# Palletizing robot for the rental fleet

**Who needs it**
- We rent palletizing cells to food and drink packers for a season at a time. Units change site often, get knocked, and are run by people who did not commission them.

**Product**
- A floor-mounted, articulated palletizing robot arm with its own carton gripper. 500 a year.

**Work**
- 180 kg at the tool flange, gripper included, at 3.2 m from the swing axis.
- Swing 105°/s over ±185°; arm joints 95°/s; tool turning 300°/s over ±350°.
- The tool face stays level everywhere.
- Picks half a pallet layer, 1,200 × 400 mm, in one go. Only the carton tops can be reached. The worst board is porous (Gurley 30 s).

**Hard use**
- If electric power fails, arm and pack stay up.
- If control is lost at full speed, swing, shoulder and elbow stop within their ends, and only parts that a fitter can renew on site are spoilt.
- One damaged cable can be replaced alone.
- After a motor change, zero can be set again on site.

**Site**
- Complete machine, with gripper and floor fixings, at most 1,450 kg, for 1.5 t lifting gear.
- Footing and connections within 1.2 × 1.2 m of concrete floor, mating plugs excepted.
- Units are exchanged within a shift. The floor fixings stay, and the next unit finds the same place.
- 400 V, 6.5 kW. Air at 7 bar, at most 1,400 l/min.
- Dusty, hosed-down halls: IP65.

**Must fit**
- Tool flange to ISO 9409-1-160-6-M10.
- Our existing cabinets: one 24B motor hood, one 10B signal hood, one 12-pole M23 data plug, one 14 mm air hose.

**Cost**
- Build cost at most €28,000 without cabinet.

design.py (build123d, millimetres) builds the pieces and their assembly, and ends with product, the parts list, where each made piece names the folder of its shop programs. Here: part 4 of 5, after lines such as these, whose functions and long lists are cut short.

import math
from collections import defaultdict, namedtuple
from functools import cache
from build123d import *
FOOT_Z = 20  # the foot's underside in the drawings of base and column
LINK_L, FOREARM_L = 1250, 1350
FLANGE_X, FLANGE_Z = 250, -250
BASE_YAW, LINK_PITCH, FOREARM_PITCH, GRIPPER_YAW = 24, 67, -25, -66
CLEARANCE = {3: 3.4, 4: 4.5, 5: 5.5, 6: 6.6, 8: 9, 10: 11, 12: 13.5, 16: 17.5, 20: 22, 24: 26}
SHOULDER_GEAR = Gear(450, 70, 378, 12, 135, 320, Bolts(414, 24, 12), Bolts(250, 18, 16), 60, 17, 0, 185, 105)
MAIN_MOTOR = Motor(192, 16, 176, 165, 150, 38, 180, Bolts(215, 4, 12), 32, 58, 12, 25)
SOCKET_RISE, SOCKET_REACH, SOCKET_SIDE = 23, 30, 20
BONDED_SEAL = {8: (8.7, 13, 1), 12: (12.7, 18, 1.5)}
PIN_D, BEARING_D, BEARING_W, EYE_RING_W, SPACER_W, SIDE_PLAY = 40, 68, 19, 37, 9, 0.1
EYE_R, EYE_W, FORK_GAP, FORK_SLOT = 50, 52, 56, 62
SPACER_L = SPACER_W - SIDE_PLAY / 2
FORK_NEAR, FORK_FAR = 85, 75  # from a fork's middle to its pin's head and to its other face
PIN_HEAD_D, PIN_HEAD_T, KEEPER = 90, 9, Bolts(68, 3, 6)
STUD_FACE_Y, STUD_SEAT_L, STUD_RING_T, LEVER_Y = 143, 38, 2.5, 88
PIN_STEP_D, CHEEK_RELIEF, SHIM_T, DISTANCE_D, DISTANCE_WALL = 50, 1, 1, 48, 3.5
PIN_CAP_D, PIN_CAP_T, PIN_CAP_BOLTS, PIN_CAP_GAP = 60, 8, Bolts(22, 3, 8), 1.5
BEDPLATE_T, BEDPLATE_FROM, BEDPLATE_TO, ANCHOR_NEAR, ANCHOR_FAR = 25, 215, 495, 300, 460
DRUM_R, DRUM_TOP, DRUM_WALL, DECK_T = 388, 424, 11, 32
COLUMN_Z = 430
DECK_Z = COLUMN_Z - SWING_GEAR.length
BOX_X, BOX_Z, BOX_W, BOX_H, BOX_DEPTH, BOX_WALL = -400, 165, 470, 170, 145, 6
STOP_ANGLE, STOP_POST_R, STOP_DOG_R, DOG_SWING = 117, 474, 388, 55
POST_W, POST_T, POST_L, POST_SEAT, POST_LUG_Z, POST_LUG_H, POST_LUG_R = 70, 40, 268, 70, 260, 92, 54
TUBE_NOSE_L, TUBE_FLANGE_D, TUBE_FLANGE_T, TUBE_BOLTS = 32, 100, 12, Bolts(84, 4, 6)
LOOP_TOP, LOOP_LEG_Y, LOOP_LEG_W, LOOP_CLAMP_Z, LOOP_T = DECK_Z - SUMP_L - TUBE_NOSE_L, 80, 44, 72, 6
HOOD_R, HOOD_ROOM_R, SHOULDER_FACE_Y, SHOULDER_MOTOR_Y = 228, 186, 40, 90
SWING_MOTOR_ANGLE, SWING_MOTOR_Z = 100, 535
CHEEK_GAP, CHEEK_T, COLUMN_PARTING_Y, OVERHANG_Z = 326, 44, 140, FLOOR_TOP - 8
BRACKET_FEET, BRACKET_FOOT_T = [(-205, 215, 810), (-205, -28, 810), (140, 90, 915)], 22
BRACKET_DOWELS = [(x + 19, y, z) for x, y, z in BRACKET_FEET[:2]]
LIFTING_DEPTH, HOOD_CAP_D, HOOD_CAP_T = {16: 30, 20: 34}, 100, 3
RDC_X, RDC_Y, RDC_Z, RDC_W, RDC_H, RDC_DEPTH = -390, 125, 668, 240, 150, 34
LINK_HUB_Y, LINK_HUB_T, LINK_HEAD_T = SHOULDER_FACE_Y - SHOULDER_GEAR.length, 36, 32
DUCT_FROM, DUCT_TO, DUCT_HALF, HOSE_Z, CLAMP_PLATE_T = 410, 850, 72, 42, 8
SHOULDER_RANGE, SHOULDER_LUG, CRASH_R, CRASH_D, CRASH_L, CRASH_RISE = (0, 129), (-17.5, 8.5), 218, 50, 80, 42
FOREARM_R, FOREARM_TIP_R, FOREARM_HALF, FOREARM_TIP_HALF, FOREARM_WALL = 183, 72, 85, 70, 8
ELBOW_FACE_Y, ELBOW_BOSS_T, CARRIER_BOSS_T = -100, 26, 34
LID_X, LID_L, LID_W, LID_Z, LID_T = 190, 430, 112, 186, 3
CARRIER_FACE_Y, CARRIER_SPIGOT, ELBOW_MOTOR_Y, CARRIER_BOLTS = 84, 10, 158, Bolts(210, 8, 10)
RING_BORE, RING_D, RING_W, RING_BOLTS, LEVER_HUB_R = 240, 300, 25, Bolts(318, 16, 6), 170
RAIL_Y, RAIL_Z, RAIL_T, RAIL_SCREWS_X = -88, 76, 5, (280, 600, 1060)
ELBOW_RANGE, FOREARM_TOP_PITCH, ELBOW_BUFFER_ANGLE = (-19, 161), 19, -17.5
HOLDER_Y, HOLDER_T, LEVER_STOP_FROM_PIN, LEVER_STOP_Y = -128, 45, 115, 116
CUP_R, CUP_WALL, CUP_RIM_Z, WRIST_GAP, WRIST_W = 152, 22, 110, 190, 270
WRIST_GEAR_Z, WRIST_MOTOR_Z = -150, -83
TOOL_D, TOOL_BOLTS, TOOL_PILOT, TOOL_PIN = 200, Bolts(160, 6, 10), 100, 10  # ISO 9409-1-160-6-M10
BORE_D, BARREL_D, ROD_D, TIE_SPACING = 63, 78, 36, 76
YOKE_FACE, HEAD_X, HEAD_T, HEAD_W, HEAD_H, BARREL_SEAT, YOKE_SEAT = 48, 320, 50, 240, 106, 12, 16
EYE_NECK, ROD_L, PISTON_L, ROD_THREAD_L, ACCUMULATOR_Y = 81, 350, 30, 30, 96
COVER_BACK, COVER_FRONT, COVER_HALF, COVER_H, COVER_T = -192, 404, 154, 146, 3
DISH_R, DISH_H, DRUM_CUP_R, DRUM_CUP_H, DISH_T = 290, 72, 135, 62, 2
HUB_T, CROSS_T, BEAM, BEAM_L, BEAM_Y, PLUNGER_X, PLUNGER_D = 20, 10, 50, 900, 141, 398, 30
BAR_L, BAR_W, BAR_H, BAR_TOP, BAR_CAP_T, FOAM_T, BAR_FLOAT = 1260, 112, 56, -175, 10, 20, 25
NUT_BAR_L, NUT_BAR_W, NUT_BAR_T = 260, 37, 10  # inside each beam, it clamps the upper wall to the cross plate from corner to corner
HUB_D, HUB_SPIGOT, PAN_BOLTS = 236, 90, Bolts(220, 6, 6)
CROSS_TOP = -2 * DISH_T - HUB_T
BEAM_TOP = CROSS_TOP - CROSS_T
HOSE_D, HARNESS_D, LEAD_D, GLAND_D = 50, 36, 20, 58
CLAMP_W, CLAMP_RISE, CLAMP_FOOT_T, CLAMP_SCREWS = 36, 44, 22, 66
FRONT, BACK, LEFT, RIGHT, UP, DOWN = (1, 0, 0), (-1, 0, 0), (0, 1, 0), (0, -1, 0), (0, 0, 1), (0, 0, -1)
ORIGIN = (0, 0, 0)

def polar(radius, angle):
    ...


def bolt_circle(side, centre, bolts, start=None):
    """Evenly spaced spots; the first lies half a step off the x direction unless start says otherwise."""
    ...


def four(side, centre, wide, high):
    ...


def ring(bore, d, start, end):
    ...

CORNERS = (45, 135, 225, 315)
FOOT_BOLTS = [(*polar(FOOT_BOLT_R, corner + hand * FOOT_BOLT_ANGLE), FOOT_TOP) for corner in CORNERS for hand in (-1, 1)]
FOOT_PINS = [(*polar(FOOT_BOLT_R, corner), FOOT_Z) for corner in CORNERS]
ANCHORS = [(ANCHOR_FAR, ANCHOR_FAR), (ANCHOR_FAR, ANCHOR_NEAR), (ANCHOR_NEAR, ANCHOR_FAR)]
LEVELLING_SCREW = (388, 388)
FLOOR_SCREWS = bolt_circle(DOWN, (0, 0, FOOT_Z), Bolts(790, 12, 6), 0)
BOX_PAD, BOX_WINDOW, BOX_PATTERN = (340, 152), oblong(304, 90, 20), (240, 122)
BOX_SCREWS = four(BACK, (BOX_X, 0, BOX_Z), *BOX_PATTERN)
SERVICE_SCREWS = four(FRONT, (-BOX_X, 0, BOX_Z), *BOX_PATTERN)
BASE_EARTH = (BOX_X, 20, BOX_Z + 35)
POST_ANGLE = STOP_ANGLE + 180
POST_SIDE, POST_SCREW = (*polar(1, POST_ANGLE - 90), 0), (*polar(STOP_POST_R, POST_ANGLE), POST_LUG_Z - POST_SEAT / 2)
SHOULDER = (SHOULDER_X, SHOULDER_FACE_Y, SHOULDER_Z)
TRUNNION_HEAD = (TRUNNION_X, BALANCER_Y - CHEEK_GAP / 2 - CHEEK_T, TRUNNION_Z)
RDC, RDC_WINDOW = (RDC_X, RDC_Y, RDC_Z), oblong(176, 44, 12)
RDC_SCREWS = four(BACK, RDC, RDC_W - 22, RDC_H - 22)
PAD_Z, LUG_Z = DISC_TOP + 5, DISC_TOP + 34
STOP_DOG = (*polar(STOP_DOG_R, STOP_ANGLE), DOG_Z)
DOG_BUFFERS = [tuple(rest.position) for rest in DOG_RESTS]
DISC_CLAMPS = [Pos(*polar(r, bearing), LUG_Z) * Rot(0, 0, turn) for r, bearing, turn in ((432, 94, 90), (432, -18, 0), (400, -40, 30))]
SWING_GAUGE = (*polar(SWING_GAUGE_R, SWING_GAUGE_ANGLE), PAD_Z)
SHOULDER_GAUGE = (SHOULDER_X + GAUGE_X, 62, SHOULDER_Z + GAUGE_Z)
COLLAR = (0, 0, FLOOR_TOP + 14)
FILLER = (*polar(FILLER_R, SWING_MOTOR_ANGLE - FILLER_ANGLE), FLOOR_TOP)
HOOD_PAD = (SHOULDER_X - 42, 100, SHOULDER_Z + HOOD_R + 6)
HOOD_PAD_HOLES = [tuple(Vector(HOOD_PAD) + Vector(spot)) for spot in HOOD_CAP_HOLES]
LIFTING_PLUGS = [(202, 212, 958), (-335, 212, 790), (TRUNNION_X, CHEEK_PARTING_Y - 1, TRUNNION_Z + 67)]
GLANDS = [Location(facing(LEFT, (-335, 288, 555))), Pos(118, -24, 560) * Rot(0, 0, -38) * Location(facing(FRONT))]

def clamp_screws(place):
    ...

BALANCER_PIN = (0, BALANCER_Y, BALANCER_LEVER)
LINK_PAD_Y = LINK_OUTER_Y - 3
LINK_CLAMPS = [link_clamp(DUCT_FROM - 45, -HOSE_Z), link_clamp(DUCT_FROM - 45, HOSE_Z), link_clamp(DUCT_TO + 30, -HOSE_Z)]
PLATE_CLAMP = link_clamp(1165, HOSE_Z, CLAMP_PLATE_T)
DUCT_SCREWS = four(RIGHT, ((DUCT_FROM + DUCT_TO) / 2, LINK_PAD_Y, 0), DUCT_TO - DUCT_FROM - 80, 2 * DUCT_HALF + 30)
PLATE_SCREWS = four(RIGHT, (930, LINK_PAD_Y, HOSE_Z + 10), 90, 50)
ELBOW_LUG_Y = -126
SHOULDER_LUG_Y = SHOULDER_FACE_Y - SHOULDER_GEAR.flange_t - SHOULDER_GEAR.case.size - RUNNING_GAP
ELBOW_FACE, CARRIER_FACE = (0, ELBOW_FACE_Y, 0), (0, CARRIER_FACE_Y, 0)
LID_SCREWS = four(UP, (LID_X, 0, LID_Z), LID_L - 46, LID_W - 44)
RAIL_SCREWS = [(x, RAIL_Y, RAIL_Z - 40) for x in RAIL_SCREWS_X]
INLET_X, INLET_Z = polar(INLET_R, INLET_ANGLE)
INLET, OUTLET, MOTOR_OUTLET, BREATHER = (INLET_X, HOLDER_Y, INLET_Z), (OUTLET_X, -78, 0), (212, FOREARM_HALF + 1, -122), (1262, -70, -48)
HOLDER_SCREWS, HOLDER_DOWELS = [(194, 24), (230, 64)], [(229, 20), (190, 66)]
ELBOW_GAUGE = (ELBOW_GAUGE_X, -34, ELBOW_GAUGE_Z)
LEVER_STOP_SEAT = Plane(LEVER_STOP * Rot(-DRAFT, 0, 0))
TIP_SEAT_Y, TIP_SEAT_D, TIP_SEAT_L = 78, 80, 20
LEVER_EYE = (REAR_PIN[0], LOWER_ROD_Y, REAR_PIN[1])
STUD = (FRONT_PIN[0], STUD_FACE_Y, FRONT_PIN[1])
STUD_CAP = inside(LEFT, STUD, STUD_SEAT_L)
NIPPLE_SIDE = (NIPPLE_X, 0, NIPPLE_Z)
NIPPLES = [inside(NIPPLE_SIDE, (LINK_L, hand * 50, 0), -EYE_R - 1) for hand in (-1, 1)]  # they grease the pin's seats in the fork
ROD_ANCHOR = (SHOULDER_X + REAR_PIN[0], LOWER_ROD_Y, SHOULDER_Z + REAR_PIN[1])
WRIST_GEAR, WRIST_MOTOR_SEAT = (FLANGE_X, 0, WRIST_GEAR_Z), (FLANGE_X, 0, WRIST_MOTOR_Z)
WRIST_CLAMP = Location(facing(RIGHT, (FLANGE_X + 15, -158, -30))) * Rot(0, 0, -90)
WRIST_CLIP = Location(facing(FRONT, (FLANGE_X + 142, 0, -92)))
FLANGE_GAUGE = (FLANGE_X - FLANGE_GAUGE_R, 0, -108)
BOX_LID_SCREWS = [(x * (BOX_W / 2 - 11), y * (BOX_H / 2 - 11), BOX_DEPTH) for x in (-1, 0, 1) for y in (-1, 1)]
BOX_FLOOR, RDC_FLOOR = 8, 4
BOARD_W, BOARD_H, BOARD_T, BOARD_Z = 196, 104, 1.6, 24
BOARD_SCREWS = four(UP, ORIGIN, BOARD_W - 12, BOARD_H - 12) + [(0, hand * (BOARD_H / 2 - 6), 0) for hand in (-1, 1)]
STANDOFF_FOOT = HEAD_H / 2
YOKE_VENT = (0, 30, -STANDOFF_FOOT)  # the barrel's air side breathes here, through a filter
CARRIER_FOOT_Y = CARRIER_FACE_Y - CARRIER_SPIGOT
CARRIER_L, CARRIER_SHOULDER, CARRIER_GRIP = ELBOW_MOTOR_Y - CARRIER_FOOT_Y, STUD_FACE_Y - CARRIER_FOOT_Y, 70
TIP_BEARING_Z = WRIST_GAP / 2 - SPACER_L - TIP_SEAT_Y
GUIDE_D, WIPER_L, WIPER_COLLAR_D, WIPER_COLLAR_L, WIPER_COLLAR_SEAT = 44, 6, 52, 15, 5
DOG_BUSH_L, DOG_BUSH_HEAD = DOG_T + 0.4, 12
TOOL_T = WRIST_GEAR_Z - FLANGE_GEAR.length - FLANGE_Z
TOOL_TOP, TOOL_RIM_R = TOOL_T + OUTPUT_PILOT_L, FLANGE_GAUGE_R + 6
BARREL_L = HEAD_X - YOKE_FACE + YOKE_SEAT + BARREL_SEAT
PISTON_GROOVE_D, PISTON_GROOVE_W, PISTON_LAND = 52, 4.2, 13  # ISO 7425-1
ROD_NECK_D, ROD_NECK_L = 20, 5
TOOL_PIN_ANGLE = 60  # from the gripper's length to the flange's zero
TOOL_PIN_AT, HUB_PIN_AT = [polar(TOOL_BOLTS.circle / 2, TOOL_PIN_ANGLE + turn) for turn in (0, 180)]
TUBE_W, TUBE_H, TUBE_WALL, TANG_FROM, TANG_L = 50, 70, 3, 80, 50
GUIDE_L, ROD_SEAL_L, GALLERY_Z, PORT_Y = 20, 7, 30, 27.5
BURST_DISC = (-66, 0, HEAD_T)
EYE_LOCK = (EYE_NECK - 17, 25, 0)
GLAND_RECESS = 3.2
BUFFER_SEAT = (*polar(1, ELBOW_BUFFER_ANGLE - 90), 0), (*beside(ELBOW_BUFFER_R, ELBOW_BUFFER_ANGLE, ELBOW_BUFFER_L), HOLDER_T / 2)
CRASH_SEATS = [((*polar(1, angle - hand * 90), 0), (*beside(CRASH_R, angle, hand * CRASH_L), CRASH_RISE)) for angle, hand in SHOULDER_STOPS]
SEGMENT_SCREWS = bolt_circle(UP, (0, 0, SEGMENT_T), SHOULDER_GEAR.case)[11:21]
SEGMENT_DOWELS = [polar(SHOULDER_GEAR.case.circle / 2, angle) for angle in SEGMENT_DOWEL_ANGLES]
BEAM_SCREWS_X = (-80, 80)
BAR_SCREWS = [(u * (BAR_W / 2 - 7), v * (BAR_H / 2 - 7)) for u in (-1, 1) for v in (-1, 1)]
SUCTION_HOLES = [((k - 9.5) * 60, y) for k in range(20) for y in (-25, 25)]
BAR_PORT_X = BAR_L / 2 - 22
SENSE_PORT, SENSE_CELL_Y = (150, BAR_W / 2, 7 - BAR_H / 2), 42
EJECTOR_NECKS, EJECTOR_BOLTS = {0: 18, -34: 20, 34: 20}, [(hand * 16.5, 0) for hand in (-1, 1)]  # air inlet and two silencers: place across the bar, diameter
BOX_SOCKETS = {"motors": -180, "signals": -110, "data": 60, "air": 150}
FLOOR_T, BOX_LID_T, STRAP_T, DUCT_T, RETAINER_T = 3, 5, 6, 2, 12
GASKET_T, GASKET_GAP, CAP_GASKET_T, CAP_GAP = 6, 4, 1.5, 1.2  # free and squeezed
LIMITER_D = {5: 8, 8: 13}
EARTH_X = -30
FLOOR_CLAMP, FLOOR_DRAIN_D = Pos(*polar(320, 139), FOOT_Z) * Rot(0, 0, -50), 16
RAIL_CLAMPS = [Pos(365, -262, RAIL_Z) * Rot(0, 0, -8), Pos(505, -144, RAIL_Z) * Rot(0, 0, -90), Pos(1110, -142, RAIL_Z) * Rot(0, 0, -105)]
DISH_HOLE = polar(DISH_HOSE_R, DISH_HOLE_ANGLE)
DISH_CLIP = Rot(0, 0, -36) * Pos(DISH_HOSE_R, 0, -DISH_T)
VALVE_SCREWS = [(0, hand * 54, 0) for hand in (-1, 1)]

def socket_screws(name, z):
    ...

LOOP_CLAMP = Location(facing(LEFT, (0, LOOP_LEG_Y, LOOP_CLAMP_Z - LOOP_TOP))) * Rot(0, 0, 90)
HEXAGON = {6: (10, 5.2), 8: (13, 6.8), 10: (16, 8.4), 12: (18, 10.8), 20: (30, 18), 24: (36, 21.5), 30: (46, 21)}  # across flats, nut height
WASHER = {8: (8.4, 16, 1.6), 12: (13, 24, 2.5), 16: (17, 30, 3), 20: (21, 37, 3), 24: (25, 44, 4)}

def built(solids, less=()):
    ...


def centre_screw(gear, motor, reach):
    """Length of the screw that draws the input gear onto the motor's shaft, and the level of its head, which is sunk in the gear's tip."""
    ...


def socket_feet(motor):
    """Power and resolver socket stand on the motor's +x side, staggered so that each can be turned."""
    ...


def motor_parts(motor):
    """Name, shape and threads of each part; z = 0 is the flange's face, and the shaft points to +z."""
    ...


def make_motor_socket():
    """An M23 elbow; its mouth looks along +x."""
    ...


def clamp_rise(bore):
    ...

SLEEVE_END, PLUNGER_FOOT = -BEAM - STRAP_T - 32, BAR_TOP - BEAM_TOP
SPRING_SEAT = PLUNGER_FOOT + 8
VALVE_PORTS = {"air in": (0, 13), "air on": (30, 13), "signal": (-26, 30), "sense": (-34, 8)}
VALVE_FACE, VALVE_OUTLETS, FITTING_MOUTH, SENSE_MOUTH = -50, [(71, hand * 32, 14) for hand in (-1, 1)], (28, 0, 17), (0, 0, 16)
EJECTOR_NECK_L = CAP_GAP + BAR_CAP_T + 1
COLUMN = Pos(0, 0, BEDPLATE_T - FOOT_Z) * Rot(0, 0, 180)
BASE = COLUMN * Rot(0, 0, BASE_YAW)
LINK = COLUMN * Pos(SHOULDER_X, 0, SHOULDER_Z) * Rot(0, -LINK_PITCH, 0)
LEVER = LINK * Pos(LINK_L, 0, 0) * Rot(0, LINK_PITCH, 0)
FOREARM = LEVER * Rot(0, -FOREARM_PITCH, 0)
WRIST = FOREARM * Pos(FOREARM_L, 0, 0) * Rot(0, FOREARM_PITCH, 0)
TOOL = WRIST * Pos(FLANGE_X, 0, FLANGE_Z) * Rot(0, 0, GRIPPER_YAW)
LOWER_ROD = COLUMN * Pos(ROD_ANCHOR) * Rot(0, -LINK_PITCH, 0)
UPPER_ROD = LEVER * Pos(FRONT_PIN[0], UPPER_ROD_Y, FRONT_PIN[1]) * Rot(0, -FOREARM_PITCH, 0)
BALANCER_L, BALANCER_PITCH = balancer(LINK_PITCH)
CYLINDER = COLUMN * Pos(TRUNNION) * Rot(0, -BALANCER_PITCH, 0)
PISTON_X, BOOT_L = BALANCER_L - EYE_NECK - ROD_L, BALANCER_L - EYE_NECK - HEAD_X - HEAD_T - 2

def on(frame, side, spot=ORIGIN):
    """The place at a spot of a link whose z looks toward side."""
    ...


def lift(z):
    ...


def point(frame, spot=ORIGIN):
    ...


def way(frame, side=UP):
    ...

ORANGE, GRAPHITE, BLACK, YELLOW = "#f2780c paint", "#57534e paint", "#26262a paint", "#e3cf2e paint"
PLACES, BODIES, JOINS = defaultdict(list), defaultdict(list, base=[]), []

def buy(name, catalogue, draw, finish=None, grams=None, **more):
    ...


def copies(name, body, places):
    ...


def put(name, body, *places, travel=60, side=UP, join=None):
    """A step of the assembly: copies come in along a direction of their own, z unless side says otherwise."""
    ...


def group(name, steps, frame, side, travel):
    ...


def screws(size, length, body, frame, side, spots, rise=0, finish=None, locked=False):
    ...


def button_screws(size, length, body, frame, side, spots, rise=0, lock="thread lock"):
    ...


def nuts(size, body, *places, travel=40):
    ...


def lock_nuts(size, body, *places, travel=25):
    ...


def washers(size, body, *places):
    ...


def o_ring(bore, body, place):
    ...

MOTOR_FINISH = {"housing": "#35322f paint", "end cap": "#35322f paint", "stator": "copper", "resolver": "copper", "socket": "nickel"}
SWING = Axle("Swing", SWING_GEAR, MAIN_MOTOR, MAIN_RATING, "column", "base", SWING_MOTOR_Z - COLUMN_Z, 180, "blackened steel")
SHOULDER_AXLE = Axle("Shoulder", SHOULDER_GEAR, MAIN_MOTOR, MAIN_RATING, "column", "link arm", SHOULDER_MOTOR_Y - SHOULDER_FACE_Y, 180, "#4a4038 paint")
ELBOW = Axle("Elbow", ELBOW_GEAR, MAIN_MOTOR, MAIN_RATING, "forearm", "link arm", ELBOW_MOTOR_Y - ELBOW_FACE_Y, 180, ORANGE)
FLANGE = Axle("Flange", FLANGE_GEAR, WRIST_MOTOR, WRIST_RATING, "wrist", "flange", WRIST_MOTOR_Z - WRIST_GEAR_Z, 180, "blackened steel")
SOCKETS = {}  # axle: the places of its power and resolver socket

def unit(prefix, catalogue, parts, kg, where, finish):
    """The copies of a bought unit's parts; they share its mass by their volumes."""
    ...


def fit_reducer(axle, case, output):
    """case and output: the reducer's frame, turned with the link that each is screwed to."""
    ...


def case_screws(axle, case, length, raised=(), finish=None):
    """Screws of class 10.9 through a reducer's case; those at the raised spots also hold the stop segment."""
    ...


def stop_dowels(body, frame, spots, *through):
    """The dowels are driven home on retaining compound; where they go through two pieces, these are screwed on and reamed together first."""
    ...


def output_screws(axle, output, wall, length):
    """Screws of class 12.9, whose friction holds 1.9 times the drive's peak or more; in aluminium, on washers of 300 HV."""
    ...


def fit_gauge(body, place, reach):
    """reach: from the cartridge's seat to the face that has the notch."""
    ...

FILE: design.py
def fit_motor(axle, case, turn):
    """turn: how the housing stands about its shaft."""
    motor, shaft = axle.motor, case * Pos(axle.gear.offset, 0, -axle.reach)
    frame = shaft * Rot(0, 0, turn)

    def where(part):
        return (f"{axle.name.lower()} rotor", shaft) if part == "rotor" else (axle.housing, frame)

    sockets = [Location(foot) * Rot(0, 0, axle.sockets) for foot in socket_feet(motor)]
    parts = motor_parts(motor) | {"socket": (make_motor_socket(), [], sockets)}
    names = unit(f"{axle.name} motor", axle.rating, parts, motor.kg, where, lambda part: MOTOR_FINISH.get(part, "steel"))
    # On the bench, the keyed input gear is drawn onto the shaft's end by a locked centre screw
    length, head = centre_screw(axle.gear, motor, axle.reach)
    bore, d, thickness = BONDED_SEAL[motor.centre]
    catalogue = f"bonded sealing washer {bore} x {d} x {thickness}, steel with an FKM lip"
    seal = buy(f"Bonded seal M{motor.centre}", catalogue, lambda: built([ring(bore, d, 0, thickness)]), "zinc steel")
    bench = [{"put": names}, {"put": [f"{axle.name} reducer input gear-1"], "from": way(shaft), "travel": motor.shaft_l + 5},
             put(seal, where("rotor")[0], shaft * lift(axle.reach + head - thickness), travel=30),
             screws(motor.centre, length, where("rotor")[0], shaft, UP, [ORIGIN], axle.reach + head, locked=True)]
    SOCKETS[axle.name] = [frame * place for place in sockets]
    bolts = bolt_circle(DOWN, (0, 0, -motor.flange_t), motor.bolts)
    return [*group(f"{axle.name.lower()} motor", bench, frame, DOWN, 350),
            screws(motor.bolts.size, 35 if motor is MAIN_MOTOR else 25, axle.housing, frame, DOWN, bolts)]


def fit_bearing(place, eye_body, pin_body, side=UP):
    """A tapered roller bearing whose cup's back lies toward +z."""
    return {"put": copies("Bearing cup", eye_body, [place]) + copies("Bearing cone", pin_body, [place]), "from": way(place, side), "travel": 50}


def fill_eye(middle, eye, eye_body, pin_body):
    """A bearing, whose play is set by its maker, between two circlips; then a spacer on each side."""
    sides = (middle * Rot(180, 0, 0), middle)
    far, near = [put("Circlip", eye_body, place * lift((EYE_RING_W + SIDE_PLAY) / 2), travel=15, join=(eye, "snap")) for place in sides]
    rings = copies("Eye bearing outer ring", eye_body, [middle * lift(-EYE_RING_W / 2)]) + copies("Eye bearing inner ring", pin_body, [middle * lift(-BEARING_W)])
    return [far, {"put": rings, "from": way(middle), "travel": 60}, near, *[put("Bearing spacer", pin_body, place * lift(BEARING_W), travel=15) for place in sides]]


def fit_pin(name, body, head, travel):
    return [put(name, body, head, travel=travel), screws(6, 16, body, head, UP, bolt_circle(UP, (0, 0, PIN_HEAD_T - 4), KEEPER))]


def fit_stepped_pin(name, body, cheek, travel):
    return [put("Pin shim", body, cheek, travel=15), *fit_pin(name, body, cheek * lift(SHIM_T), travel)]


def fit_cap(body, place):
    return [put("Pin cap", body, place, travel=25), screws(PIN_CAP_BOLTS.size, 25, body, place, UP, bolt_circle(UP, ORIGIN, PIN_CAP_BOLTS), PIN_CAP_T, locked=True)]


def fit_clamps(name, body, *places, sheet=0):
    """On sheet, which is too thin for a thread, the screws go through to lock nuts."""
    spots = [spot for place in places for spot in clamp_screws(places[0].inverse() * place)]
    steps = [put(name, body, *places, travel=30), screws(6, 35 if sheet else 30, body, places[0], UP, spots, CLAMP_FOOT_T, locked=not sheet)]
    return steps + ([lock_nuts(6, body, *[on(places[0], DOWN, spot) * lift(sheet) for spot in spots], travel=14)] if sheet else [])


def fit_gasket(name, body, frame, spots, size):
    """A foam gasket, with a sleeve at each screw that takes the clamping force and sets the squeeze."""
    catalogue = f"steel spacer sleeve {CLEARANCE[size]} x {LIMITER_D[size]} x {GASKET_GAP}"
    sleeve = buy(f"Spacer sleeve {size}", catalogue, lambda: built([ring(CLEARANCE[size], LIMITER_D[size], 0, GASKET_GAP)]), "zinc steel")
    return [put(name, body, frame * lift((GASKET_GAP - GASKET_T) / 2)), put(sleeve, body, *[frame * Pos(x, y) for x, y, _ in spots], travel=15)]


# Assembly, from the floor out

SWING_CASE = on(COLUMN, DOWN, (0, 0, COLUMN_Z)) * Rot(0, 0, -SWING_MOTOR_ANGLE)
SHOULDER_CASE, ELBOW_CASE, FLANGE_CASE = on(COLUMN, RIGHT, SHOULDER), on(FOREARM, RIGHT, ELBOW_FACE), on(WRIST, DOWN, WRIST_GEAR)
BOX = on(BASE, BACK, (BOX_X, 0, BOX_Z)) * lift(GASKET_GAP) * Rot(0, 0, 180)
PANEL = BOX * lift(BOX_DEPTH + GASKET_GAP + BOX_LID_T)
SERVICE_PAD = on(BASE, FRONT, (-BOX_X, 0, BOX_Z))
POST = BASE * Rot(0, 0, POST_ANGLE) * Pos(STOP_POST_R, 0, POST_LUG_Z - POST_SEAT + POST_L / 2)
EARTH_RISE = WASHER[8][2] + HEXAGON[8][1]
BOARD_PAD = on(COLUMN, BACK, RDC)
BOARD_BOX = BOARD_PAD * lift(GASKET_GAP)
BOARD = BOARD_BOX * lift(BOARD_Z) * Rot(180, 0, 0)
DOG = COLUMN * Pos(STOP_DOG) * Rot(0, 0, STOP_ANGLE)
BARS = ("right bar", "left bar")
VALVE_BLOCKS = [TOOL * Rot(0, 0, turn) * Pos(PLUNGER_X, 0, BEAM_TOP - BEAM) for turn in (0, 180)]
BAR_PLACES = [TOOL * Rot(0, 0, turn) * Pos(0, -BEAM_Y, BAR_TOP - BAR_H / 2) for turn in (0, 180)]
FITTINGS = [on(TOOL * Rot(0, 0, turn), FRONT, (BAR_L / 2 + EJECTOR_NECK_L, hand * BEAM_Y, BAR_TOP - BAR_H / 2)) * Rot(0, 0, 90 + hand * 20) for turn in (0, 180) for hand in (-1, 1)]
LOOP_BRACKET = COLUMN * lift(LOOP_TOP) * Rot(0, 0, SWING_MOTOR_ANGLE - 90)


def build_foot():
    quarters = [BASE * lift(FOOT_Z - BEDPLATE_T) * Rot(0, 0, 90 * k) for k in range(4)]
    anchors = [quarter * Pos(x, y, 0) for quarter in quarters for x, y in ANCHORS]
    output = on(BASE, DOWN, (0, 0, COLUMN_Z))
    floor = [put("Floor plate", "base", BASE * lift(FOOT_Z - FLOOR_T)), *fit_clamps("Harness clamp", "base", BASE * FLOOR_CLAMP, sheet=FLOOR_T),
             put("Drain grommet", "base", on(BASE, DOWN, (0, 0, FOOT_Z - FLOOR_T)), travel=10, join=("Floor plate-1", "press")),
             put("Floor liner", "base", BASE * lift(FOOT_Z), travel=90, join=("Floor plate-1", "rests"))]
    loop = [put("Loop bracket", "column", LOOP_BRACKET), *fit_clamps("Harness clamp", "column", LOOP_BRACKET * LOOP_CLAMP, sheet=LOOP_T)]
    swing = [
        put("Rotating column", "column", COLUMN), *fit_reducer(SWING, SWING_CASE, output), *case_screws(SWING, SWING_CASE, 60),
        put("Base frame", "base", BASE, side=DOWN, travel=200), *output_screws(SWING, output, DECK_T, 60),
        *group("loop bracket", loop, BASE, DOWN, 260), screws(6, 16, "column", LOOP_BRACKET, DOWN, bolt_circle(DOWN, ORIGIN, TUBE_BOLTS), LOOP_T),
        *group("floor plate", floor, BASE, DOWN, 120), screws(6, 12, "base", BASE, DOWN, FLOOR_SCREWS, FLOOR_T),
    ]
    bolting = []
    for k, corner in enumerate(CORNERS):
        pair = [BASE * Pos(spot) for spot in FOOT_BOLTS[2 * k : 2 * k + 2]]
        for step in (washers(24, "base", *pair), put("Foot bolt", "base", *[place * lift(WASHER[24][2]) for place in pair])):
            bolting.append({"put": step["put"], "path": [[0, 0, 70], way(BASE, polar(300, corner))]})
    # The bedplates lie loose until they are pinned and bolted to the base; the floor is then drilled through them for the anchors
    return [
        put("Bedplate", "base", *quarters), put("Levelling screw", "base", *[quarter * Pos(*LEVELLING_SCREW, 35) for quarter in quarters]),
        *[put(name, "base", BASE * Pos(*FOOT_PINS[k][:2], 0) * Rot(0, 0, CORNERS[k]), join=(f"Bedplate-{k + 1}", "press"))
          for name, k in (("Locating pin", 1), ("Flatted locating pin", 3))],
        *group("swing axis", swing, BASE, UP, 300),
        *bolting, put("Anchor stud", "base", *anchors),
        washers(20, "base", *[place * lift(BEDPLATE_T) for place in anchors]), nuts(20, "base", *[place * lift(BEDPLATE_T + 3) for place in anchors]),
        put("Swing stop post", "base", POST * Rot(0, -90, 0), side=FRONT, travel=POST_SEAT + 5),
        put("Post screw with thread lock", "base", on(BASE, POST_SIDE, POST_SCREW) * lift(POST_T / 2 + 30), travel=40),
        put("Harness grommet", "column", COLUMN * Pos(COLLAR), travel=40, join=("Rotating column-1", "press")),
        put("Filler hole plug", "column", COLUMN * Pos(FILLER), travel=15), *fit_motor(SWING, SWING_CASE, SWING_MOTOR_ANGLE - 90),
        put("Dog buffer", "column", *[COLUMN * Pos(spot) for spot in DOG_BUFFERS], travel=45),
        put("Stop dog", "stop dog", DOG * lift(0.2), side=FRONT, travel=100), put("Dog bush", "column", DOG),
        screws(20, 65, "column", DOG, UP, [ORIGIN], DOG_BUSH_L + DOG_BUSH_HEAD, locked=True),
        fit_gauge("column", COLUMN * Pos(SWING_GAUGE), PAD_Z - DRUM_TOP), fit_gauge("column", on(COLUMN, LEFT, SHOULDER_GAUGE), SHOULDER_GAUGE[1] - SHOULDER_LUG_Y),
        put("Lifting hole plug", "column", *[COLUMN * Pos(spot) for spot in LIFTING_PLUGS], travel=15),
        put("Hood cap", "column", COLUMN * Pos(HOOD_PAD)), button_screws(6, 12, "column", COLUMN, UP, HOOD_PAD_HOLES, HOOD_CAP_T),
        *[put("Conduit gland", "column", COLUMN * place, travel=30, join=("Rotating column-1", "press")) for place in GLANDS],
        put("Cable entry", "column", BOARD_PAD, travel=30, join=("Rotating column-1", "press")),
        put("Contact washer", "base", on(BASE, BACK, BASE_EARTH)), put("Earth screw", "base", on(BASE, BACK, BASE_EARTH) * lift(WASHER[8][2])),
        *fit_gasket("Box gasket", "base", BOX * lift(-GASKET_GAP), four(UP, ORIGIN, *BOX_PATTERN), 8),
        put("Connector box", "base", BOX), screws(8, 25, "base", BASE, BACK, BOX_SCREWS, GASKET_GAP + BOX_FLOOR),
    ]


def build_shoulder():
    output = on(LINK, RIGHT, (0, SHOULDER_FACE_Y, 0))
    flange = SHOULDER_CASE * lift(SHOULDER_GEAR.flange_t)
    segment = [put("Stop segment", "column", flange), *[put("Shoulder stop buffer", "column", on(flange, *place), travel=20) for place in CRASH_SEATS]]
    plain, through_segment = case_screws(SHOULDER_AXLE, SHOULDER_CASE, 90, SEGMENT_SCREWS)
    dowels = stop_dowels("column", flange, SEGMENT_DOWELS, "Shoulder reducer case-1")
    JOINS.append([dowels["put"][1], "Stop segment-1", "press"])
    return [
        *fit_reducer(SHOULDER_AXLE, SHOULDER_CASE, output),
        plain, dowels, *group("stop segment", segment, flange, UP, 100), through_segment,
        *fit_clamps("Hose clamp", "column", *[COLUMN * place for place in DISC_CLAMPS]),
        put("Link arm", "link arm", LINK, side=RIGHT, travel=300), *output_screws(SHOULDER_AXLE, output, LINK_HUB_T, 60),
        *fit_motor(SHOULDER_AXLE, SHOULDER_CASE, -90),
        *fit_clamps("Hose clamp", "link arm", *[LINK * place for place in LINK_CLAMPS]),
    ]


def build_elbow():
    output = on(LINK, RIGHT, (LINK_L, ELBOW_FACE_Y, 0))
    carrier, hub = on(FOREARM, LEFT, (0, CARRIER_FOOT_Y, 0)), on(LEVER, LEFT, (0, STUD_FACE_Y, 0))
    mouths = [on(FOREARM, side, (FOREARM_L, side[1] * TIP_SEAT_Y, 0)) for side in (LEFT, RIGHT)]
    forearm = [put("Forearm", "forearm", FOREARM), *[put("Wrist bearing seat", "forearm", mouth, join=("Forearm-1", "glue")) for mouth in mouths],
               put("Wrist distance tube", "wrist", WRIST * Rot(0, 0, 90), side=FRONT, travel=WRIST_GAP)]
    for mouth in mouths:
        forearm += [fit_bearing(mouth * lift(TIP_BEARING_Z) * Rot(180, 0, 0), "forearm", "wrist", DOWN), put("Bearing spacer", "wrist", mouth * lift(TIP_BEARING_Z), travel=15)]
    foot = on(FOREARM, RIGHT, (0, HOLDER_Y, 0))
    holder = [put("Conduit holder", "forearm", foot), put("Elbow stop buffer", "forearm", on(foot, *BUFFER_SEAT), travel=20),
              put("Conduit gland", "forearm", on(foot, DOWN, (INLET_X, INLET_Z, GLAND_RECESS)), travel=30, join=("Conduit holder-1", "press"))]
    # Reducer, motor carrier and motor close the forearm on flange sealant
    forearm += [
        put("Lever stop buffer", "forearm", FOREARM * Location(LEVER_STOP_SEAT), travel=20), put("Breather drain", "forearm", on(FOREARM, RIGHT, BREATHER), travel=15),
        fit_gauge("forearm", on(FOREARM, LEFT, ELBOW_GAUGE), ELBOW_GAUGE[1] - ELBOW_LUG_Y),
        *fit_reducer(ELBOW, ELBOW_CASE, output), *case_screws(ELBOW, ELBOW_CASE, 70, finish=ORANGE),
        *group("conduit holder", holder, foot, UP, 60), screws(16, 60, "forearm", foot, UP, [(x, y, HOLDER_T - 16) for x, y in HOLDER_SCREWS]),
        stop_dowels("forearm", foot, HOLDER_DOWELS, "Conduit holder-1", "Forearm-1"),
    ]
    ring_place = hub * lift(-RING_W)
    lever = [
        put("Elbow lever", "lever", LEVER),
        {"put": copies("Lever bearing outer ring", "lever", [ring_place]) + copies("Lever bearing inner ring", "forearm", [ring_place]), "from": way(hub), "travel": 40},
        put("Bearing retainer", "lever", hub), button_screws(6, 25, "lever", hub, UP, bolt_circle(UP, ORIGIN, RING_BOLTS), RETAINER_T),
        *fill_eye(on(LEVER, LEFT, LEVER_EYE), "Elbow lever-1", "lever", "lower rod"),
        put("Motor carrier", "forearm", carrier, travel=90), put("Lever spacer", "forearm", carrier * lift(CARRIER_SPIGOT), side=DOWN),
    ]
    return [
        *group("forearm", forearm, FOREARM, LEFT, 200), *output_screws(ELBOW, output, LINK_HEAD_T, 50),
        *group("lever", lever, FOREARM, LEFT, 150), screws(10, 90, "forearm", carrier, UP, bolt_circle(UP, ORIGIN, CARRIER_BOLTS), CARRIER_GRIP),
        *fit_motor(ELBOW, ELBOW_CASE, 0),
        put("Clamp plate", "link arm", on(LINK, RIGHT, (0, LINK_PAD_Y, 0))), screws(6, 16, "link arm", LINK, RIGHT, PLATE_SCREWS, CLAMP_PLATE_T),
        *fit_clamps("Hose clamp", "link arm", LINK * PLATE_CLAMP),
        put("Hose rail", "forearm", FOREARM, side=RIGHT), screws(8, 16, "forearm", FOREARM, RIGHT, RAIL_SCREWS, RAIL_T),
        *fit_clamps("Hose clamp", "forearm", *[FOREARM * place for place in RAIL_CLAMPS], sheet=RAIL_T),
        *[put("Outlet grommet", "forearm", on(FOREARM, *place), travel=20, join=("Forearm-1", "press")) for place in ((RIGHT, OUTLET), (LEFT, MOTOR_OUTLET))],
        put("Inlet grommet", "forearm", on(FOREARM, LEFT, (INLET_X, FOREARM_WALL - FOREARM_HALF, INLET_Z)), travel=25, join=("Forearm-1", "press")),
    ]


def build_wrist():
    output = on(TOOL, DOWN, (0, 0, WRIST_GEAR_Z - FLANGE_Z))
    wrist = [
        put("Wrist housing", "wrist", WRIST), *fit_reducer(FLANGE, FLANGE_CASE, output), *case_screws(FLANGE, FLANGE_CASE, 40),
        put("Tool flange", "flange", TOOL, side=DOWN), *output_screws(FLANGE, output, TOOL_T - 9, 35), *fit_motor(FLANGE, FLANGE_CASE, 180),
        fit_gauge("wrist", WRIST * Pos(FLANGE_GAUGE), FLANGE_GAUGE[2] - FLANGE_Z - TOOL_TOP),
        *fit_clamps("Hose clamp", "wrist", WRIST * WRIST_CLAMP), *fit_clamps("Hose clip", "wrist", WRIST * WRIST_CLIP),
    ]
    right, left = [on(WRIST, side) * lift(WRIST_W / 2) for side in (RIGHT, LEFT)]
    return [*group("wrist", wrist, WRIST, FRONT, 250), *fit_stepped_pin("Wrist pin", "wrist", right, WRIST_W + 5), *fit_cap("wrist", left)]


def build_linkage():
    eyes = [on(UPPER_ROD, LEFT), on(UPPER_ROD, LEFT, (FOREARM_L, 0, 0)) * Rot(0, 0, 180)]
    upper = [put("Upper rod tube", "upper rod", UPPER_ROD)]
    for k, (eye, pin_body) in enumerate(zip(eyes, ("lever", "wrist"))):
        upper += [put("Upper rod eye", "upper rod", eye, side=BACK, join=("Upper rod tube-1", "glue")), *fill_eye(eye, f"Upper rod eye-{k + 1}", "upper rod", pin_body)]
    lower = [put("Lower rod", "lower rod", LOWER_ROD), *fill_eye(on(LOWER_ROD, LEFT), "Lower rod-1", "lower rod", "column"),
             put("Grease nipple", "lower rod", *[on(LOWER_ROD, NIPPLE_SIDE, spot) for spot in NIPPLES], travel=15)]
    steps = [
        put("Bracket dowel", "column", *[COLUMN * Pos(spot) * lift(-10) for spot in BRACKET_DOWELS], travel=20, join=("Rotating column-1", "press")),
        put("Rod bracket", "column", COLUMN), put("Heavy washer M16", "column", *[COLUMN * Pos(spot) * lift(BRACKET_FOOT_T) for spot in BRACKET_FEET]),
        screws(16, 55, "column", COLUMN, UP, BRACKET_FEET, BRACKET_FOOT_T + 6, locked=True),
        *group("lower rod", lower, LOWER_ROD, UP, 250),
        *fit_pin("Fork pin", "column", on(COLUMN, LEFT, ROD_ANCHOR) * lift(FORK_NEAR), 150),
        *fit_pin("Fork pin", "lower rod", on(LOWER_ROD, LEFT, (LINK_L, FORK_NEAR, 0)), 150),
        *[put("Support ring", body, on(frame, LEFT, STUD), travel=15) for body, frame in (("lever", LEVER), ("wrist", WRIST))],
        *group("upper rod", upper, UPPER_ROD, LEFT, 100),
    ]
    for body, frame in (("lever", LEVER), ("wrist", WRIST)):
        steps += [put("Rod stud", body, on(frame, LEFT, STUD) * lift(STUD_RING_T + FORK_GAP - SIDE_PLAY), travel=90),
                  *fit_cap(body, on(frame, RIGHT, STUD_CAP))]
    return steps


def build_counterbalance():
    head, piston = on(CYLINDER, FRONT, (HEAD_X, 0, 0)), on(CYLINDER, FRONT, (PISTON_X, 0, 0))
    barrel, collar = on(CYLINDER, FRONT, (YOKE_FACE - YOKE_SEAT, 0, 0)), head * lift(HEAD_T - WIPER_COLLAR_SEAT)
    eye = on(CYLINDER, RIGHT, (BALANCER_L, 0, 0)) * Rot(0, 0, 180)
    ties = [head * Pos(spot) for spot in four(UP, (0, 0, HEAD_T), TIE_SPACING, TIE_SPACING)]
    plunger = [put("Piston rod", "piston", piston), o_ring(ROD_NECK_D, "piston", on(piston, DOWN) * lift(ROD_NECK_L / 2)),
               put("Piston", "piston", piston * lift(-PISTON_L), side=DOWN),  # screwed home with high-strength thread lock
               put("Piston seal", "piston", piston * lift(PISTON_LAND - PISTON_L), side=DOWN, travel=30)]
    gland = [put("Cylinder head", "cylinder", head), put("Rod seal", "cylinder", head * lift(BARREL_SEAT + GUIDE_L + 1), side=DOWN),
             put("Rod guide", "cylinder", head * lift(BARREL_SEAT), side=DOWN, join=("Cylinder head-1", "press")),
             put("Accumulator", "cylinder", *[on(head, DOWN, (hand * ACCUMULATOR_Y, 0, 0)) for hand in (-1, 1)], travel=25),
             put("Pressure gauge", "cylinder", on(head, BACK, (-HEAD_W / 2, 0, GALLERY_Z)), travel=15),
             put("Filling valve", "cylinder", on(head, FRONT, (HEAD_W / 2, 0, GALLERY_Z)), travel=15), put("Burst disc plug", "cylinder", head * Pos(BURST_DISC), travel=15),
             put("Wiper collar", "cylinder", collar, travel=15, join=("Cylinder head-1", "press")),
             put("Rod wiper", "cylinder", collar * lift(WIPER_COLLAR_L - WIPER_L), travel=15, join=("Wiper collar-1", "press"))]
    steps = [
        put("Trunnion yoke", "cylinder", CYLINDER), put("Breather filter", "cylinder", on(CYLINDER, DOWN, YOKE_VENT), travel=15),
        put("Cylinder barrel", "cylinder", barrel), o_ring(73, "cylinder", barrel * lift(BARREL_L - 6)),
        *group("piston", plunger, piston, UP, 300), put("Tie rod", "cylinder", *[place * lift(16) for place in ties], travel=30),
        *group("cylinder head", gland, head, UP, 340), lock_nuts(12, "cylinder", *ties),
        put("Rod boot", "cylinder", head * lift(HEAD_T), travel=120, join=("Wiper collar-1", "press")),
        put("Piston rod eye", "piston", eye, side=BACK), put("Set screw with thread lock", "piston", on(eye, LEFT, EYE_LOCK) * lift(-1), travel=20),
        *fill_eye(eye, "Piston rod eye-1", "piston", "link arm"), put("Trunnion distance tube", "column", CYLINDER * Rot(0, 0, 90), side=FRONT, travel=CHEEK_GAP),
    ]
    for side in (LEFT, RIGHT):
        mouth = on(CYLINDER, side) * lift(CHEEK_GAP / 2 - SPACER_L)
        steps += [fit_bearing(mouth * Rot(180, 0, 0), "cylinder", "column", DOWN), put("Bearing spacer", "column", mouth, travel=15)]
    for shell in (CYLINDER, CYLINDER * Rot(180, 0, 0)):
        steps += [put("Cover standoff", "cylinder", shell * lift(STANDOFF_FOOT), travel=20), put("Balancer cover", "cylinder", shell, travel=160),
                  washers(8, "cylinder", shell * lift(COVER_H)), button_screws(8, 16, "cylinder", shell, UP, [(0, 0, COVER_H)], WASHER[8][2], "nylon patch")]
    # The trunnion pin's shim is peeled 0.3 thinner than its gap, so that the cheek presses the stack with 10 kN, against 6 kN of thrust from the cones
    return [*group("counterbalance", steps, COLUMN, (-0.5, 0, 0.866), 400), *fit_stepped_pin("Trunnion pin", "column", on(COLUMN, RIGHT, TRUNNION_HEAD), 420),
            *fit_pin("Fork pin", "link arm", on(LINK, RIGHT, BALANCER_PIN) * lift(FORK_NEAR), 150)]

def build_gripper():
    sides = (-BEAM_Y, BEAM_Y)
    bolts = [(x, y, CROSS_TOP) for x in BEAM_SCREWS_X for y in sides]
    plungers = [TOOL * Pos(x, y, BEAM_TOP) for x in (-PLUNGER_X, PLUNGER_X) for y in sides]
    guides = copies("Spring plunger", "flange", plungers) + copies("Plunger spring", "flange", plungers)
    guides += [copy for k, place in enumerate(plungers) for copy in copies("Plunger rod", BARS[k % 2], [place])]
    frame = [
        put("Cross plate", "flange", TOOL * lift(BEAM_TOP)), put("Gripper beam", "flange", *[TOOL * Pos(0, y, BEAM_TOP - BEAM / 2) for y in sides], side=DOWN),
        put("Nut bar", "flange", *[TOOL * Pos(0, y, BEAM_TOP - TUBE_WALL - NUT_BAR_T) for y in sides], side=FRONT, travel=(BEAM_L + NUT_BAR_L) / 2 + 5),
        screws(10, 25, "flange", TOOL, UP, bolts),
        {"put": guides, "from": way(TOOL), "travel": 160}, put("Ejector strap", "flange", *[place * lift(-STRAP_T) for place in VALVE_BLOCKS], side=DOWN, travel=120),
        put("Lock nut M30", "flange", *[on(place, DOWN) * lift(BEAM + STRAP_T) for place in plungers], travel=110), put("Valve block", "flange", *VALVE_BLOCKS),
        *[screws(6, 16, "flange", place, UP, VALVE_SCREWS, 10) for place in VALVE_BLOCKS],
    ]
    bars = []
    for k, (bar, y, body) in enumerate(zip(BAR_PLACES, sides, BARS)):
        bars += [put("Vacuum bar", body, bar, side=DOWN), put("Check valve", body, *[on(bar, DOWN, (u, v, -BAR_H / 2)) for u, v in SUCTION_HOLES], travel=12)]
        for n, end in enumerate(on(bar, side) * lift(BAR_L / 2) for side in (FRONT, BACK)):
            cap = [put("Vacuum ejector", body, end), put("Bar gasket", body, end * lift((CAP_GAP - CAP_GASKET_T) / 2)), put("Bar end cap", body, end * lift(CAP_GAP)),
                   screws(5, 20, body, end, UP, [(u, v, CAP_GAP + BAR_CAP_T) for u, v in EJECTOR_BOLTS])]
            bars += [*group(f"{body} cap {n + 1}", cap, end, UP, 200), screws(5, 20, body, end, UP, [(u, v, CAP_GAP + BAR_CAP_T) for u, v in BAR_SCREWS])]
        bars += [put("Suction foam", body, bar * lift(-BAR_H / 2 - FOAM_T), side=DOWN, join=(f"Vacuum bar-{k + 1}", "glue")),
                 put("Sense fitting", body, on(bar, LEFT, SENSE_PORT), travel=10),
                 *[put(name, body, TOOL * Pos(hand * BAR_PORT_X, y, BAR_TOP), travel=15) for name, hand in (("Vacuum gauge", -1), ("Bar plug", 1))]]
    bars += [put("Elbow fitting", body, place, travel=20) for body, place in zip(BARS + BARS[::-1], FITTINGS)]
    # The hub lies bare between flange and cross plate, with a spigot and a dowel to each; the pans have screws of their own
    radial = Rot(0, 0, TOOL_PIN_ANGLE)
    dish = [put("Gripper hub", "flange", TOOL), put("Tool pin", "flange", TOOL * Pos(*HUB_PIN_AT, CROSS_TOP) * radial, side=DOWN, join=("Gripper hub-1", "press")),
            put("Hose dish", "flange", TOOL * lift(-2 * DISH_T)), put("Hose drum", "flange", TOOL * lift(-DISH_T), travel=100),
            button_screws(6, 16, "flange", TOOL, UP, bolt_circle(UP, ORIGIN, PAN_BOLTS)), *fit_clamps("Hose clip", "flange", TOOL * DISH_CLIP, sheet=DISH_T),
            put("Cable grommet", "flange", TOOL * Pos(*DISH_HOLE, -DISH_T), travel=20, join=("Hose dish-1", "press"))]
    return [
        put("Tool pin", "flange", TOOL * Pos(*TOOL_PIN_AT, 0) * radial, side=DOWN, join=("Tool flange-1", "press")),
        *group("hose dish", dish, TOOL, DOWN, 120), *group("gripper", frame, TOOL, DOWN, 150),
        screws(10, 50, "flange", TOOL, DOWN, bolt_circle(DOWN, (0, 0, BEAM_TOP), TOOL_BOLTS)), *bars,
    ]


def close_up():
    """What goes on once the harness is laid."""
    board = [put("Board box", "column", BOARD_BOX), put("Resolver board", "column", BOARD), screws(3, 6, "column", BOARD, UP, BOARD_SCREWS, BOARD_T)]
    panel = [put("Connector plate", "base", PANEL * lift(-BOX_LID_T)), put("Earth stud", "base", PANEL * Pos(EARTH_X, 0, 25))]
    # The stud is clamped to the plate by nuts of its own; the earth leads lie on these, under a washer and a lock nut
    for name, place in (("Contact washer", on(PANEL, DOWN, (EARTH_X, 0, -BOX_LID_T))), ("Sealing washer", PANEL * Pos(EARTH_X, 0, 0))):
        panel += [put(name, "base", place), nuts(8, "base", place * lift(WASHER[8][2])),
                  washers(8, "base", place * lift(EARTH_RISE)), lock_nuts(8, "base", place * lift(EARTH_RISE + WASHER[8][2]))]
    for socket, hood, key in (("Motor socket X30", "Motor plug X30", "motors"), ("Signal socket X71", "Signal plug X71", "signals")):
        place = PANEL * Pos(BOX_SOCKETS[key], 0, 0)
        pair = copies(socket, "base", [place]) + copies(hood, "base", [place * lift(28)])
        panel += [{"put": pair, "from": way(PANEL), "travel": 30}, screws(4, 10, "base", PANEL, UP, socket_screws(key, 5))]
    for name, key in (("Data socket X31", "data"), ("Air bulkhead", "air")):
        panel += [put(name, "base", PANEL * Pos(BOX_SOCKETS[key], 0, 0)), put("Panel nut", "base", on(PANEL, DOWN, (BOX_SOCKETS[key], 0, -BOX_LID_T)), travel=25)]
    return [
        *fit_gasket("Board box gasket", "column", BOARD_PAD, four(UP, ORIGIN, RDC_W - 22, RDC_H - 22), 5),
        *group("board box", board, BOARD_BOX, UP, 60), screws(5, 40, "column", COLUMN, BACK, RDC_SCREWS, GASKET_GAP + RDC_DEPTH - 6),
        *fit_gasket("Lid gasket", "base", BOX * lift(BOX_DEPTH), BOX_LID_SCREWS, 5),
        *group("connector plate", panel, BOX, UP, 60), screws(5, 20, "base", BOX, UP, BOX_LID_SCREWS, GASKET_GAP + BOX_LID_T),
        *fit_gasket("Box gasket", "base", SERVICE_PAD, four(UP, ORIGIN, *BOX_PATTERN), 8),
        put("Service cover", "base", SERVICE_PAD * lift(GASKET_GAP)), button_screws(8, 20, "base", BASE, FRONT, SERVICE_SCREWS, GASKET_GAP + BOX_LID_T),
        put("Conduit cover", "link arm", on(LINK, RIGHT, ((DUCT_FROM + DUCT_TO) / 2, LINK_PAD_Y, 0)), travel=90),
        button_screws(6, 12, "link arm", LINK, RIGHT, DUCT_SCREWS, DUCT_T),
        put("Forearm lid", "forearm", FOREARM * lift(LID_Z)), button_screws(6, 16, "forearm", FOREARM, UP, LID_SCREWS, LID_T),
    ]


# A3 is measured from the link arm, and its ends depend on A2: the controller keeps the forearm between 19 degrees above level, where
# the lever's buffer backs it, and 115 below. So A3 reaches -19 only with A2 at 0, and +161 only with A2 beyond -46.

AXLES = (SWING, SHOULDER_AXLE, ELBOW, FLANGE)
ROBOT_KG, PAYLOAD_KG = 1230, 180  # the payload counts the gripper
GRIPPER_KG, BEDPLATES_KG = 45, 55  # estimates; the bedplates' counts their anchors
ELBOW_ANGLE, FLANGE_ANGLE = LINK_PITCH - FOREARM_PITCH, GRIPPER_YAW + TOOL_PIN_ANGLE


def hinge(name, fixed, moving, frame, side=LEFT, spot=ORIGIN, **more):
    return {"name": name, "type": "hinge", "on": fixed, "moves": moving, "at": point(frame, spot), "axis": way(frame, side), **more}


def joints():
    cases = (SWING_CASE, SHOULDER_CASE, ELBOW_CASE, FLANGE_CASE)
    return [
        hinge("swing", "base", "column", COLUMN, UP, (0, 0, DECK_Z + 60), range=[BASE_YAW - 185, BASE_YAW + 185]),
        hinge("shoulder", "column", "link arm", LINK, range=[LINK_PITCH - end for end in SHOULDER_RANGE[::-1]]),
        hinge("elbow", "link arm", "forearm", FOREARM, spot=(0, ELBOW_FACE_Y - 40, 0), range=[end - ELBOW_ANGLE for end in ELBOW_RANGE]),
        hinge("wrist tilt", "forearm", "wrist", WRIST),
        hinge("flange", "wrist", "flange", TOOL, UP, (0, 0, 70), range=[-350 - FLANGE_ANGLE, 350 - FLANGE_ANGLE]),
        hinge("lever", "forearm", "lever", LEVER, spot=(0, STUD_FACE_Y - RING_W / 2, 0)),
        hinge("lower rod", "column", "lower rod", LOWER_ROD),
        hinge("upper rod", "lever", "upper rod", UPPER_ROD),
        hinge("trunnion", "column", "cylinder", CYLINDER),
        {"name": "piston", "type": "slide", "on": "cylinder", "moves": "piston", "at": point(CYLINDER, (HEAD_X, 0, 0)), "axis": way(CYLINDER, FRONT)},
        *[{"name": bar, "type": "slide", "on": "flange", "moves": bar, "at": point(PLACES["Plunger rod"][k], (0, 0, -BEAM)), "axis": way(TOOL), "range": [0, BAR_FLOAT]}
          for k, bar in enumerate(BARS)],
        hinge("stop dog", "column", "stop dog", DOG, UP, range=[-DOG_SWING, DOG_SWING]),
        *[hinge(f"{axle.name.lower()} rotor", axle.housing, f"{axle.name.lower()} rotor", case, UP, (axle.gear.offset, 0, -axle.reach)) for axle, case in zip(AXLES, cases)],
    ]


def stops():
    dog = [{"joint": "stop dog", "at": hand * DOG_SWING, "between": ["Stop dog-1", f"Dog buffer-{k + 1}"]} for k, hand in enumerate((-1, 1))]
    return dog + [{"joint": bar, "at": end, "between": [f"Plunger rod-{k + 1}", f"Spring plunger-{k + 1}"]} for k, bar in enumerate(BARS) for end in (0, BAR_FLOAT)]


def springs():
    """What is stretched or squeezed between two bodies: the plungers' springs and the counterbalance's rubber bellows."""
    coils = [{"copy": f"Plunger spring-{k + 1}", "from": ["flange", point(place, (0, 0, SLEEVE_END))], "to": [BARS[k % 2], point(place, (0, 0, SPRING_SEAT))]}
             for k, place in enumerate(PLACES["Plunger spring"])]
    boot = PLACES["Rod boot"][0]
    return coils + [{"copy": "Rod boot-1", "from": ["cylinder", point(boot)], "to": ["piston", point(boot, (0, 0, BOOT_L))]}]


LOOPS = [
    {"between": ["lower rod", "lever"], "at": point(LEVER, LEVER_EYE), "axis": way(LEVER, LEFT)},
    {"between": ["upper rod", "wrist"], "at": point(UPPER_ROD, (FOREARM_L, 0, 0)), "axis": way(WRIST, LEFT)},
    {"between": ["piston", "link arm"], "at": point(LINK, BALANCER_PIN), "axis": way(LINK, LEFT)},
]


def coupling(axle):
    driven = "centre gear" if axle.gear.offset else "crankshaft"
    return {"follows": f"{axle.name.lower()} rotor", "drive": axle.name.lower(), "ratio": axle.gear.ratio, "unit": True,
            "between": [f"{axle.name} reducer input gear-1", f"{axle.name} reducer {driven}-1"]}


def drive(axle, rated, peak, speed):
    motor = [f"{axle.name} motor stator-1", f"{axle.name} motor rotor-1"]
    return {"joint": axle.name.lower(), "by": motor, "rated": rated, "peak": peak, "speed": speed, "brake": True}


SHOW = [
    {"move": {"shoulder": -22, "elbow": -8}, "seconds": 1},
    {"move": {"swing": 100, "flange": -190, "shoulder": -10, "elbow": -22}, "seconds": 1.6},
    {"move": {"shoulder": 32, "elbow": -20}, "seconds": 1.2},
    {"move": {"shoulder": -35, "elbow": 22}, "seconds": 1.3},
    {"move": {"swing": 0, "flange": 0, "shoulder": -15, "elbow": 0}, "seconds": 1.6},
    {"move": {"shoulder": 0}, "seconds": 0.8},
]


# Wiring. The cabinet, with the four drives and the stop circuit that cuts them and closes the brakes, is left out.
# X30: 3 x 400 V from each drive, over a cycle 12 A to swing, shoulder and elbow and 5 A to the flange, with earth and 24 V 1 A for each brake.
# Each motor earths the casting that it is screwed to; the stud in the connector plate joins the cabinet's bonding lead,
# the leading earth contact 25 of X30 and a lead to the base frame.
# X31: 24 V 0.5 A and RS-422 to the resolver board, which makes 13 V, 5 V and 3.3 V, and excites each resolver and reads it with its winding sensor.
# X71: 24 V 0.2 A to each valve block, with its valves' command and its vacuum switch. Air: 1260 l/min at 7 bar, of which 6 reach the ejectors.
# Each cable is made on the bench with its plugs, and is threaded or renewed alone: every bore passes an M23 plug, grommets and conduits are slit,
# clamps are hinged, and each motor cable has a module of its own in X30.
# The loop in the dish wears first; it belongs to the harness "Tool", which plugs in at the wrist.

DATA_NETS = ("+24V", "GND", "RX+", "RX-", "TX+", "TX-")
SIGNAL_COLOURS = ("white", "brown", "green", "yellow", "grey", "pink", "blue", "red")
CONDUIT = "conduit 37"


def resolver_nets(number):
    return (f"EXC{number}+", f"EXC{number}-", f"SIN{number}+", f"SIN{number}-", f"COS{number}+", f"COS{number}-", f"TEMP{number}", "GND")


def led(frame, *spots):
    return [point(frame, spot) for spot in spots]


def end_at(copy, by, frame, spot, side, **more):
    return {"on": copy, "by": by, "at": point(frame, spot), "out": way(frame, side), **more}


def hold(name, number, spot=ORIGIN, side=UP):
    place = PLACES[name][number - 1]
    return {"by": f"{name}-{number}", "at": point(place, spot), "along": way(place, side)}


def clamp_hold(name, number, bore=HOSE_D):
    return hold(name, number, (0, 0, clamp_rise(bore)), LEFT)


def valve_end(number, port, by):
    return end_at(f"Valve block-{number}", by, VALVE_BLOCKS[number - 1], (VALVE_FACE, *VALVE_PORTS[port]), BACK)


def wrist_ends(side, mates):
    """The plug pairs and the hose coupling beside the wrist."""
    frame = WRIST * Pos(392, -82, -5) * Rot(0, 0, 62)
    ends = {"wrist air": ("fitting", ORIGIN), "wrist 1": ("M12 4", (-20, 6, 18)), "wrist 2": ("M12 4", (-20, 6, -18))}
    return {name: {"body": "wrist", "by": by, "at": point(frame, spot), "out": way(frame, side), "mates": f"{mates}.{name}", "keyed": "a numbered sleeve"}
            for name, (by, spot) in ends.items()}


def valve_cable(number, start, finish, first=1):
    cores = (("tool 24V", "brown"), (f"release {number}", "white"), ("tool 0V", "blue"), (f"vacuum {number}", "black"))
    return {"kind": "4x0.34 robot cable", "from": start, "to": finish,
            "cores": [[net, str(first + k), str(k + 1), colour, 0.2] for k, (net, colour) in enumerate(cores)]}


def arm_cables():
    cables = [{"kind": "6x0.25 screened robot cable", "from": "X31", "to": "data",
               "cores": [[net, str(k + 1), str(k + 1), SIGNAL_COLOURS[k], 0.5 if k < 2 else 0.03] for k, net in enumerate(DATA_NETS)]},
              {"kind": "black PU hose 14x11", "d": 14, "from": "air", "to": "wrist air"}]
    for n, axle in enumerate(AXLES):
        name, (size, amps) = axle.name.lower(), (2.5, 12) if axle.motor is MAIN_MOTOR else (1, 5)
        cores = (("U", "brown", amps), ("V", "black", amps), ("PE", "green-yellow", 0), ("brake +", "red", 1), ("brake -", "blue", 1), ("W", "grey", amps))
        cables += [{"kind": f"6x{size} screened robot cable 600 V", "from": "X30", "to": f"{name} motor",
                    "cores": [[net if net == "PE" else f"{name} {net}", str(6 * n + k + 1), str(k + 1), *wire] for k, (net, *wire) in enumerate(cores)]},
                   {"kind": "8x0.25 screened robot cable", "from": f"{name} input", "to": f"{name} resolver",
                    "cores": [[net, str(k + 1), str(k + 1), SIGNAL_COLOURS[k], 0.05] for k, net in enumerate(resolver_nets(n + 1))]}]
    return cables + [valve_cable(n, "X71", f"wrist {n}", 4 * n - 3) for n in (1, 2)]


def arm_ends():
    def behind(copy, by, key, depth):
        return end_at("Connector plate-1", by, PANEL, (BOX_SOCKETS[key], 0, -depth), DOWN, drawn=copy)

    ends = {
        "X30": behind("Motor socket X30-1", "heavy-duty 25", "motors", 8) | {"amps": 25, "keyed": "the size of its hood"}, "X71": behind("Signal socket X71-1", "heavy-duty 24", "signals", 8) | {"amps": 10, "keyed": "the size of its hood"},
        "X31": behind("Data socket X31-1", "M23 12", "data", 18), "air": end_at("Air bulkhead-1", "fitting", PANEL, (BOX_SOCKETS["air"], 0, -18), DOWN),
        "earth": end_at("Earth stud-1", "ring M8", PANEL, (EARTH_X, 0, -BOX_LID_T - EARTH_RISE), BACK, row=way(PANEL, DOWN)),
        "data": {"board": "Resolver board-1", "ref": "J1", "keyed": "a numbered sleeve"},
    } | wrist_ends(BACK, "Tool")
    for n, axle in enumerate(AXLES):
        name = axle.name.lower()
        ends[f"{name} input"] = {"board": "Resolver board-1", "ref": f"J{n + 2}", "keyed": "a numbered sleeve"}
        for k, (kind, plug) in enumerate((("motor", "M23 6"), ("resolver", "M23 12"))):
            mouth = (SOCKET_REACH, 0, SOCKET_RISE)
            ends[f"{name} {kind}"] = end_at(f"{axle.name} motor socket-{k + 1}", plug, SOCKETS[axle.name][k], mouth, FRONT, keyed="its length")
    return ends
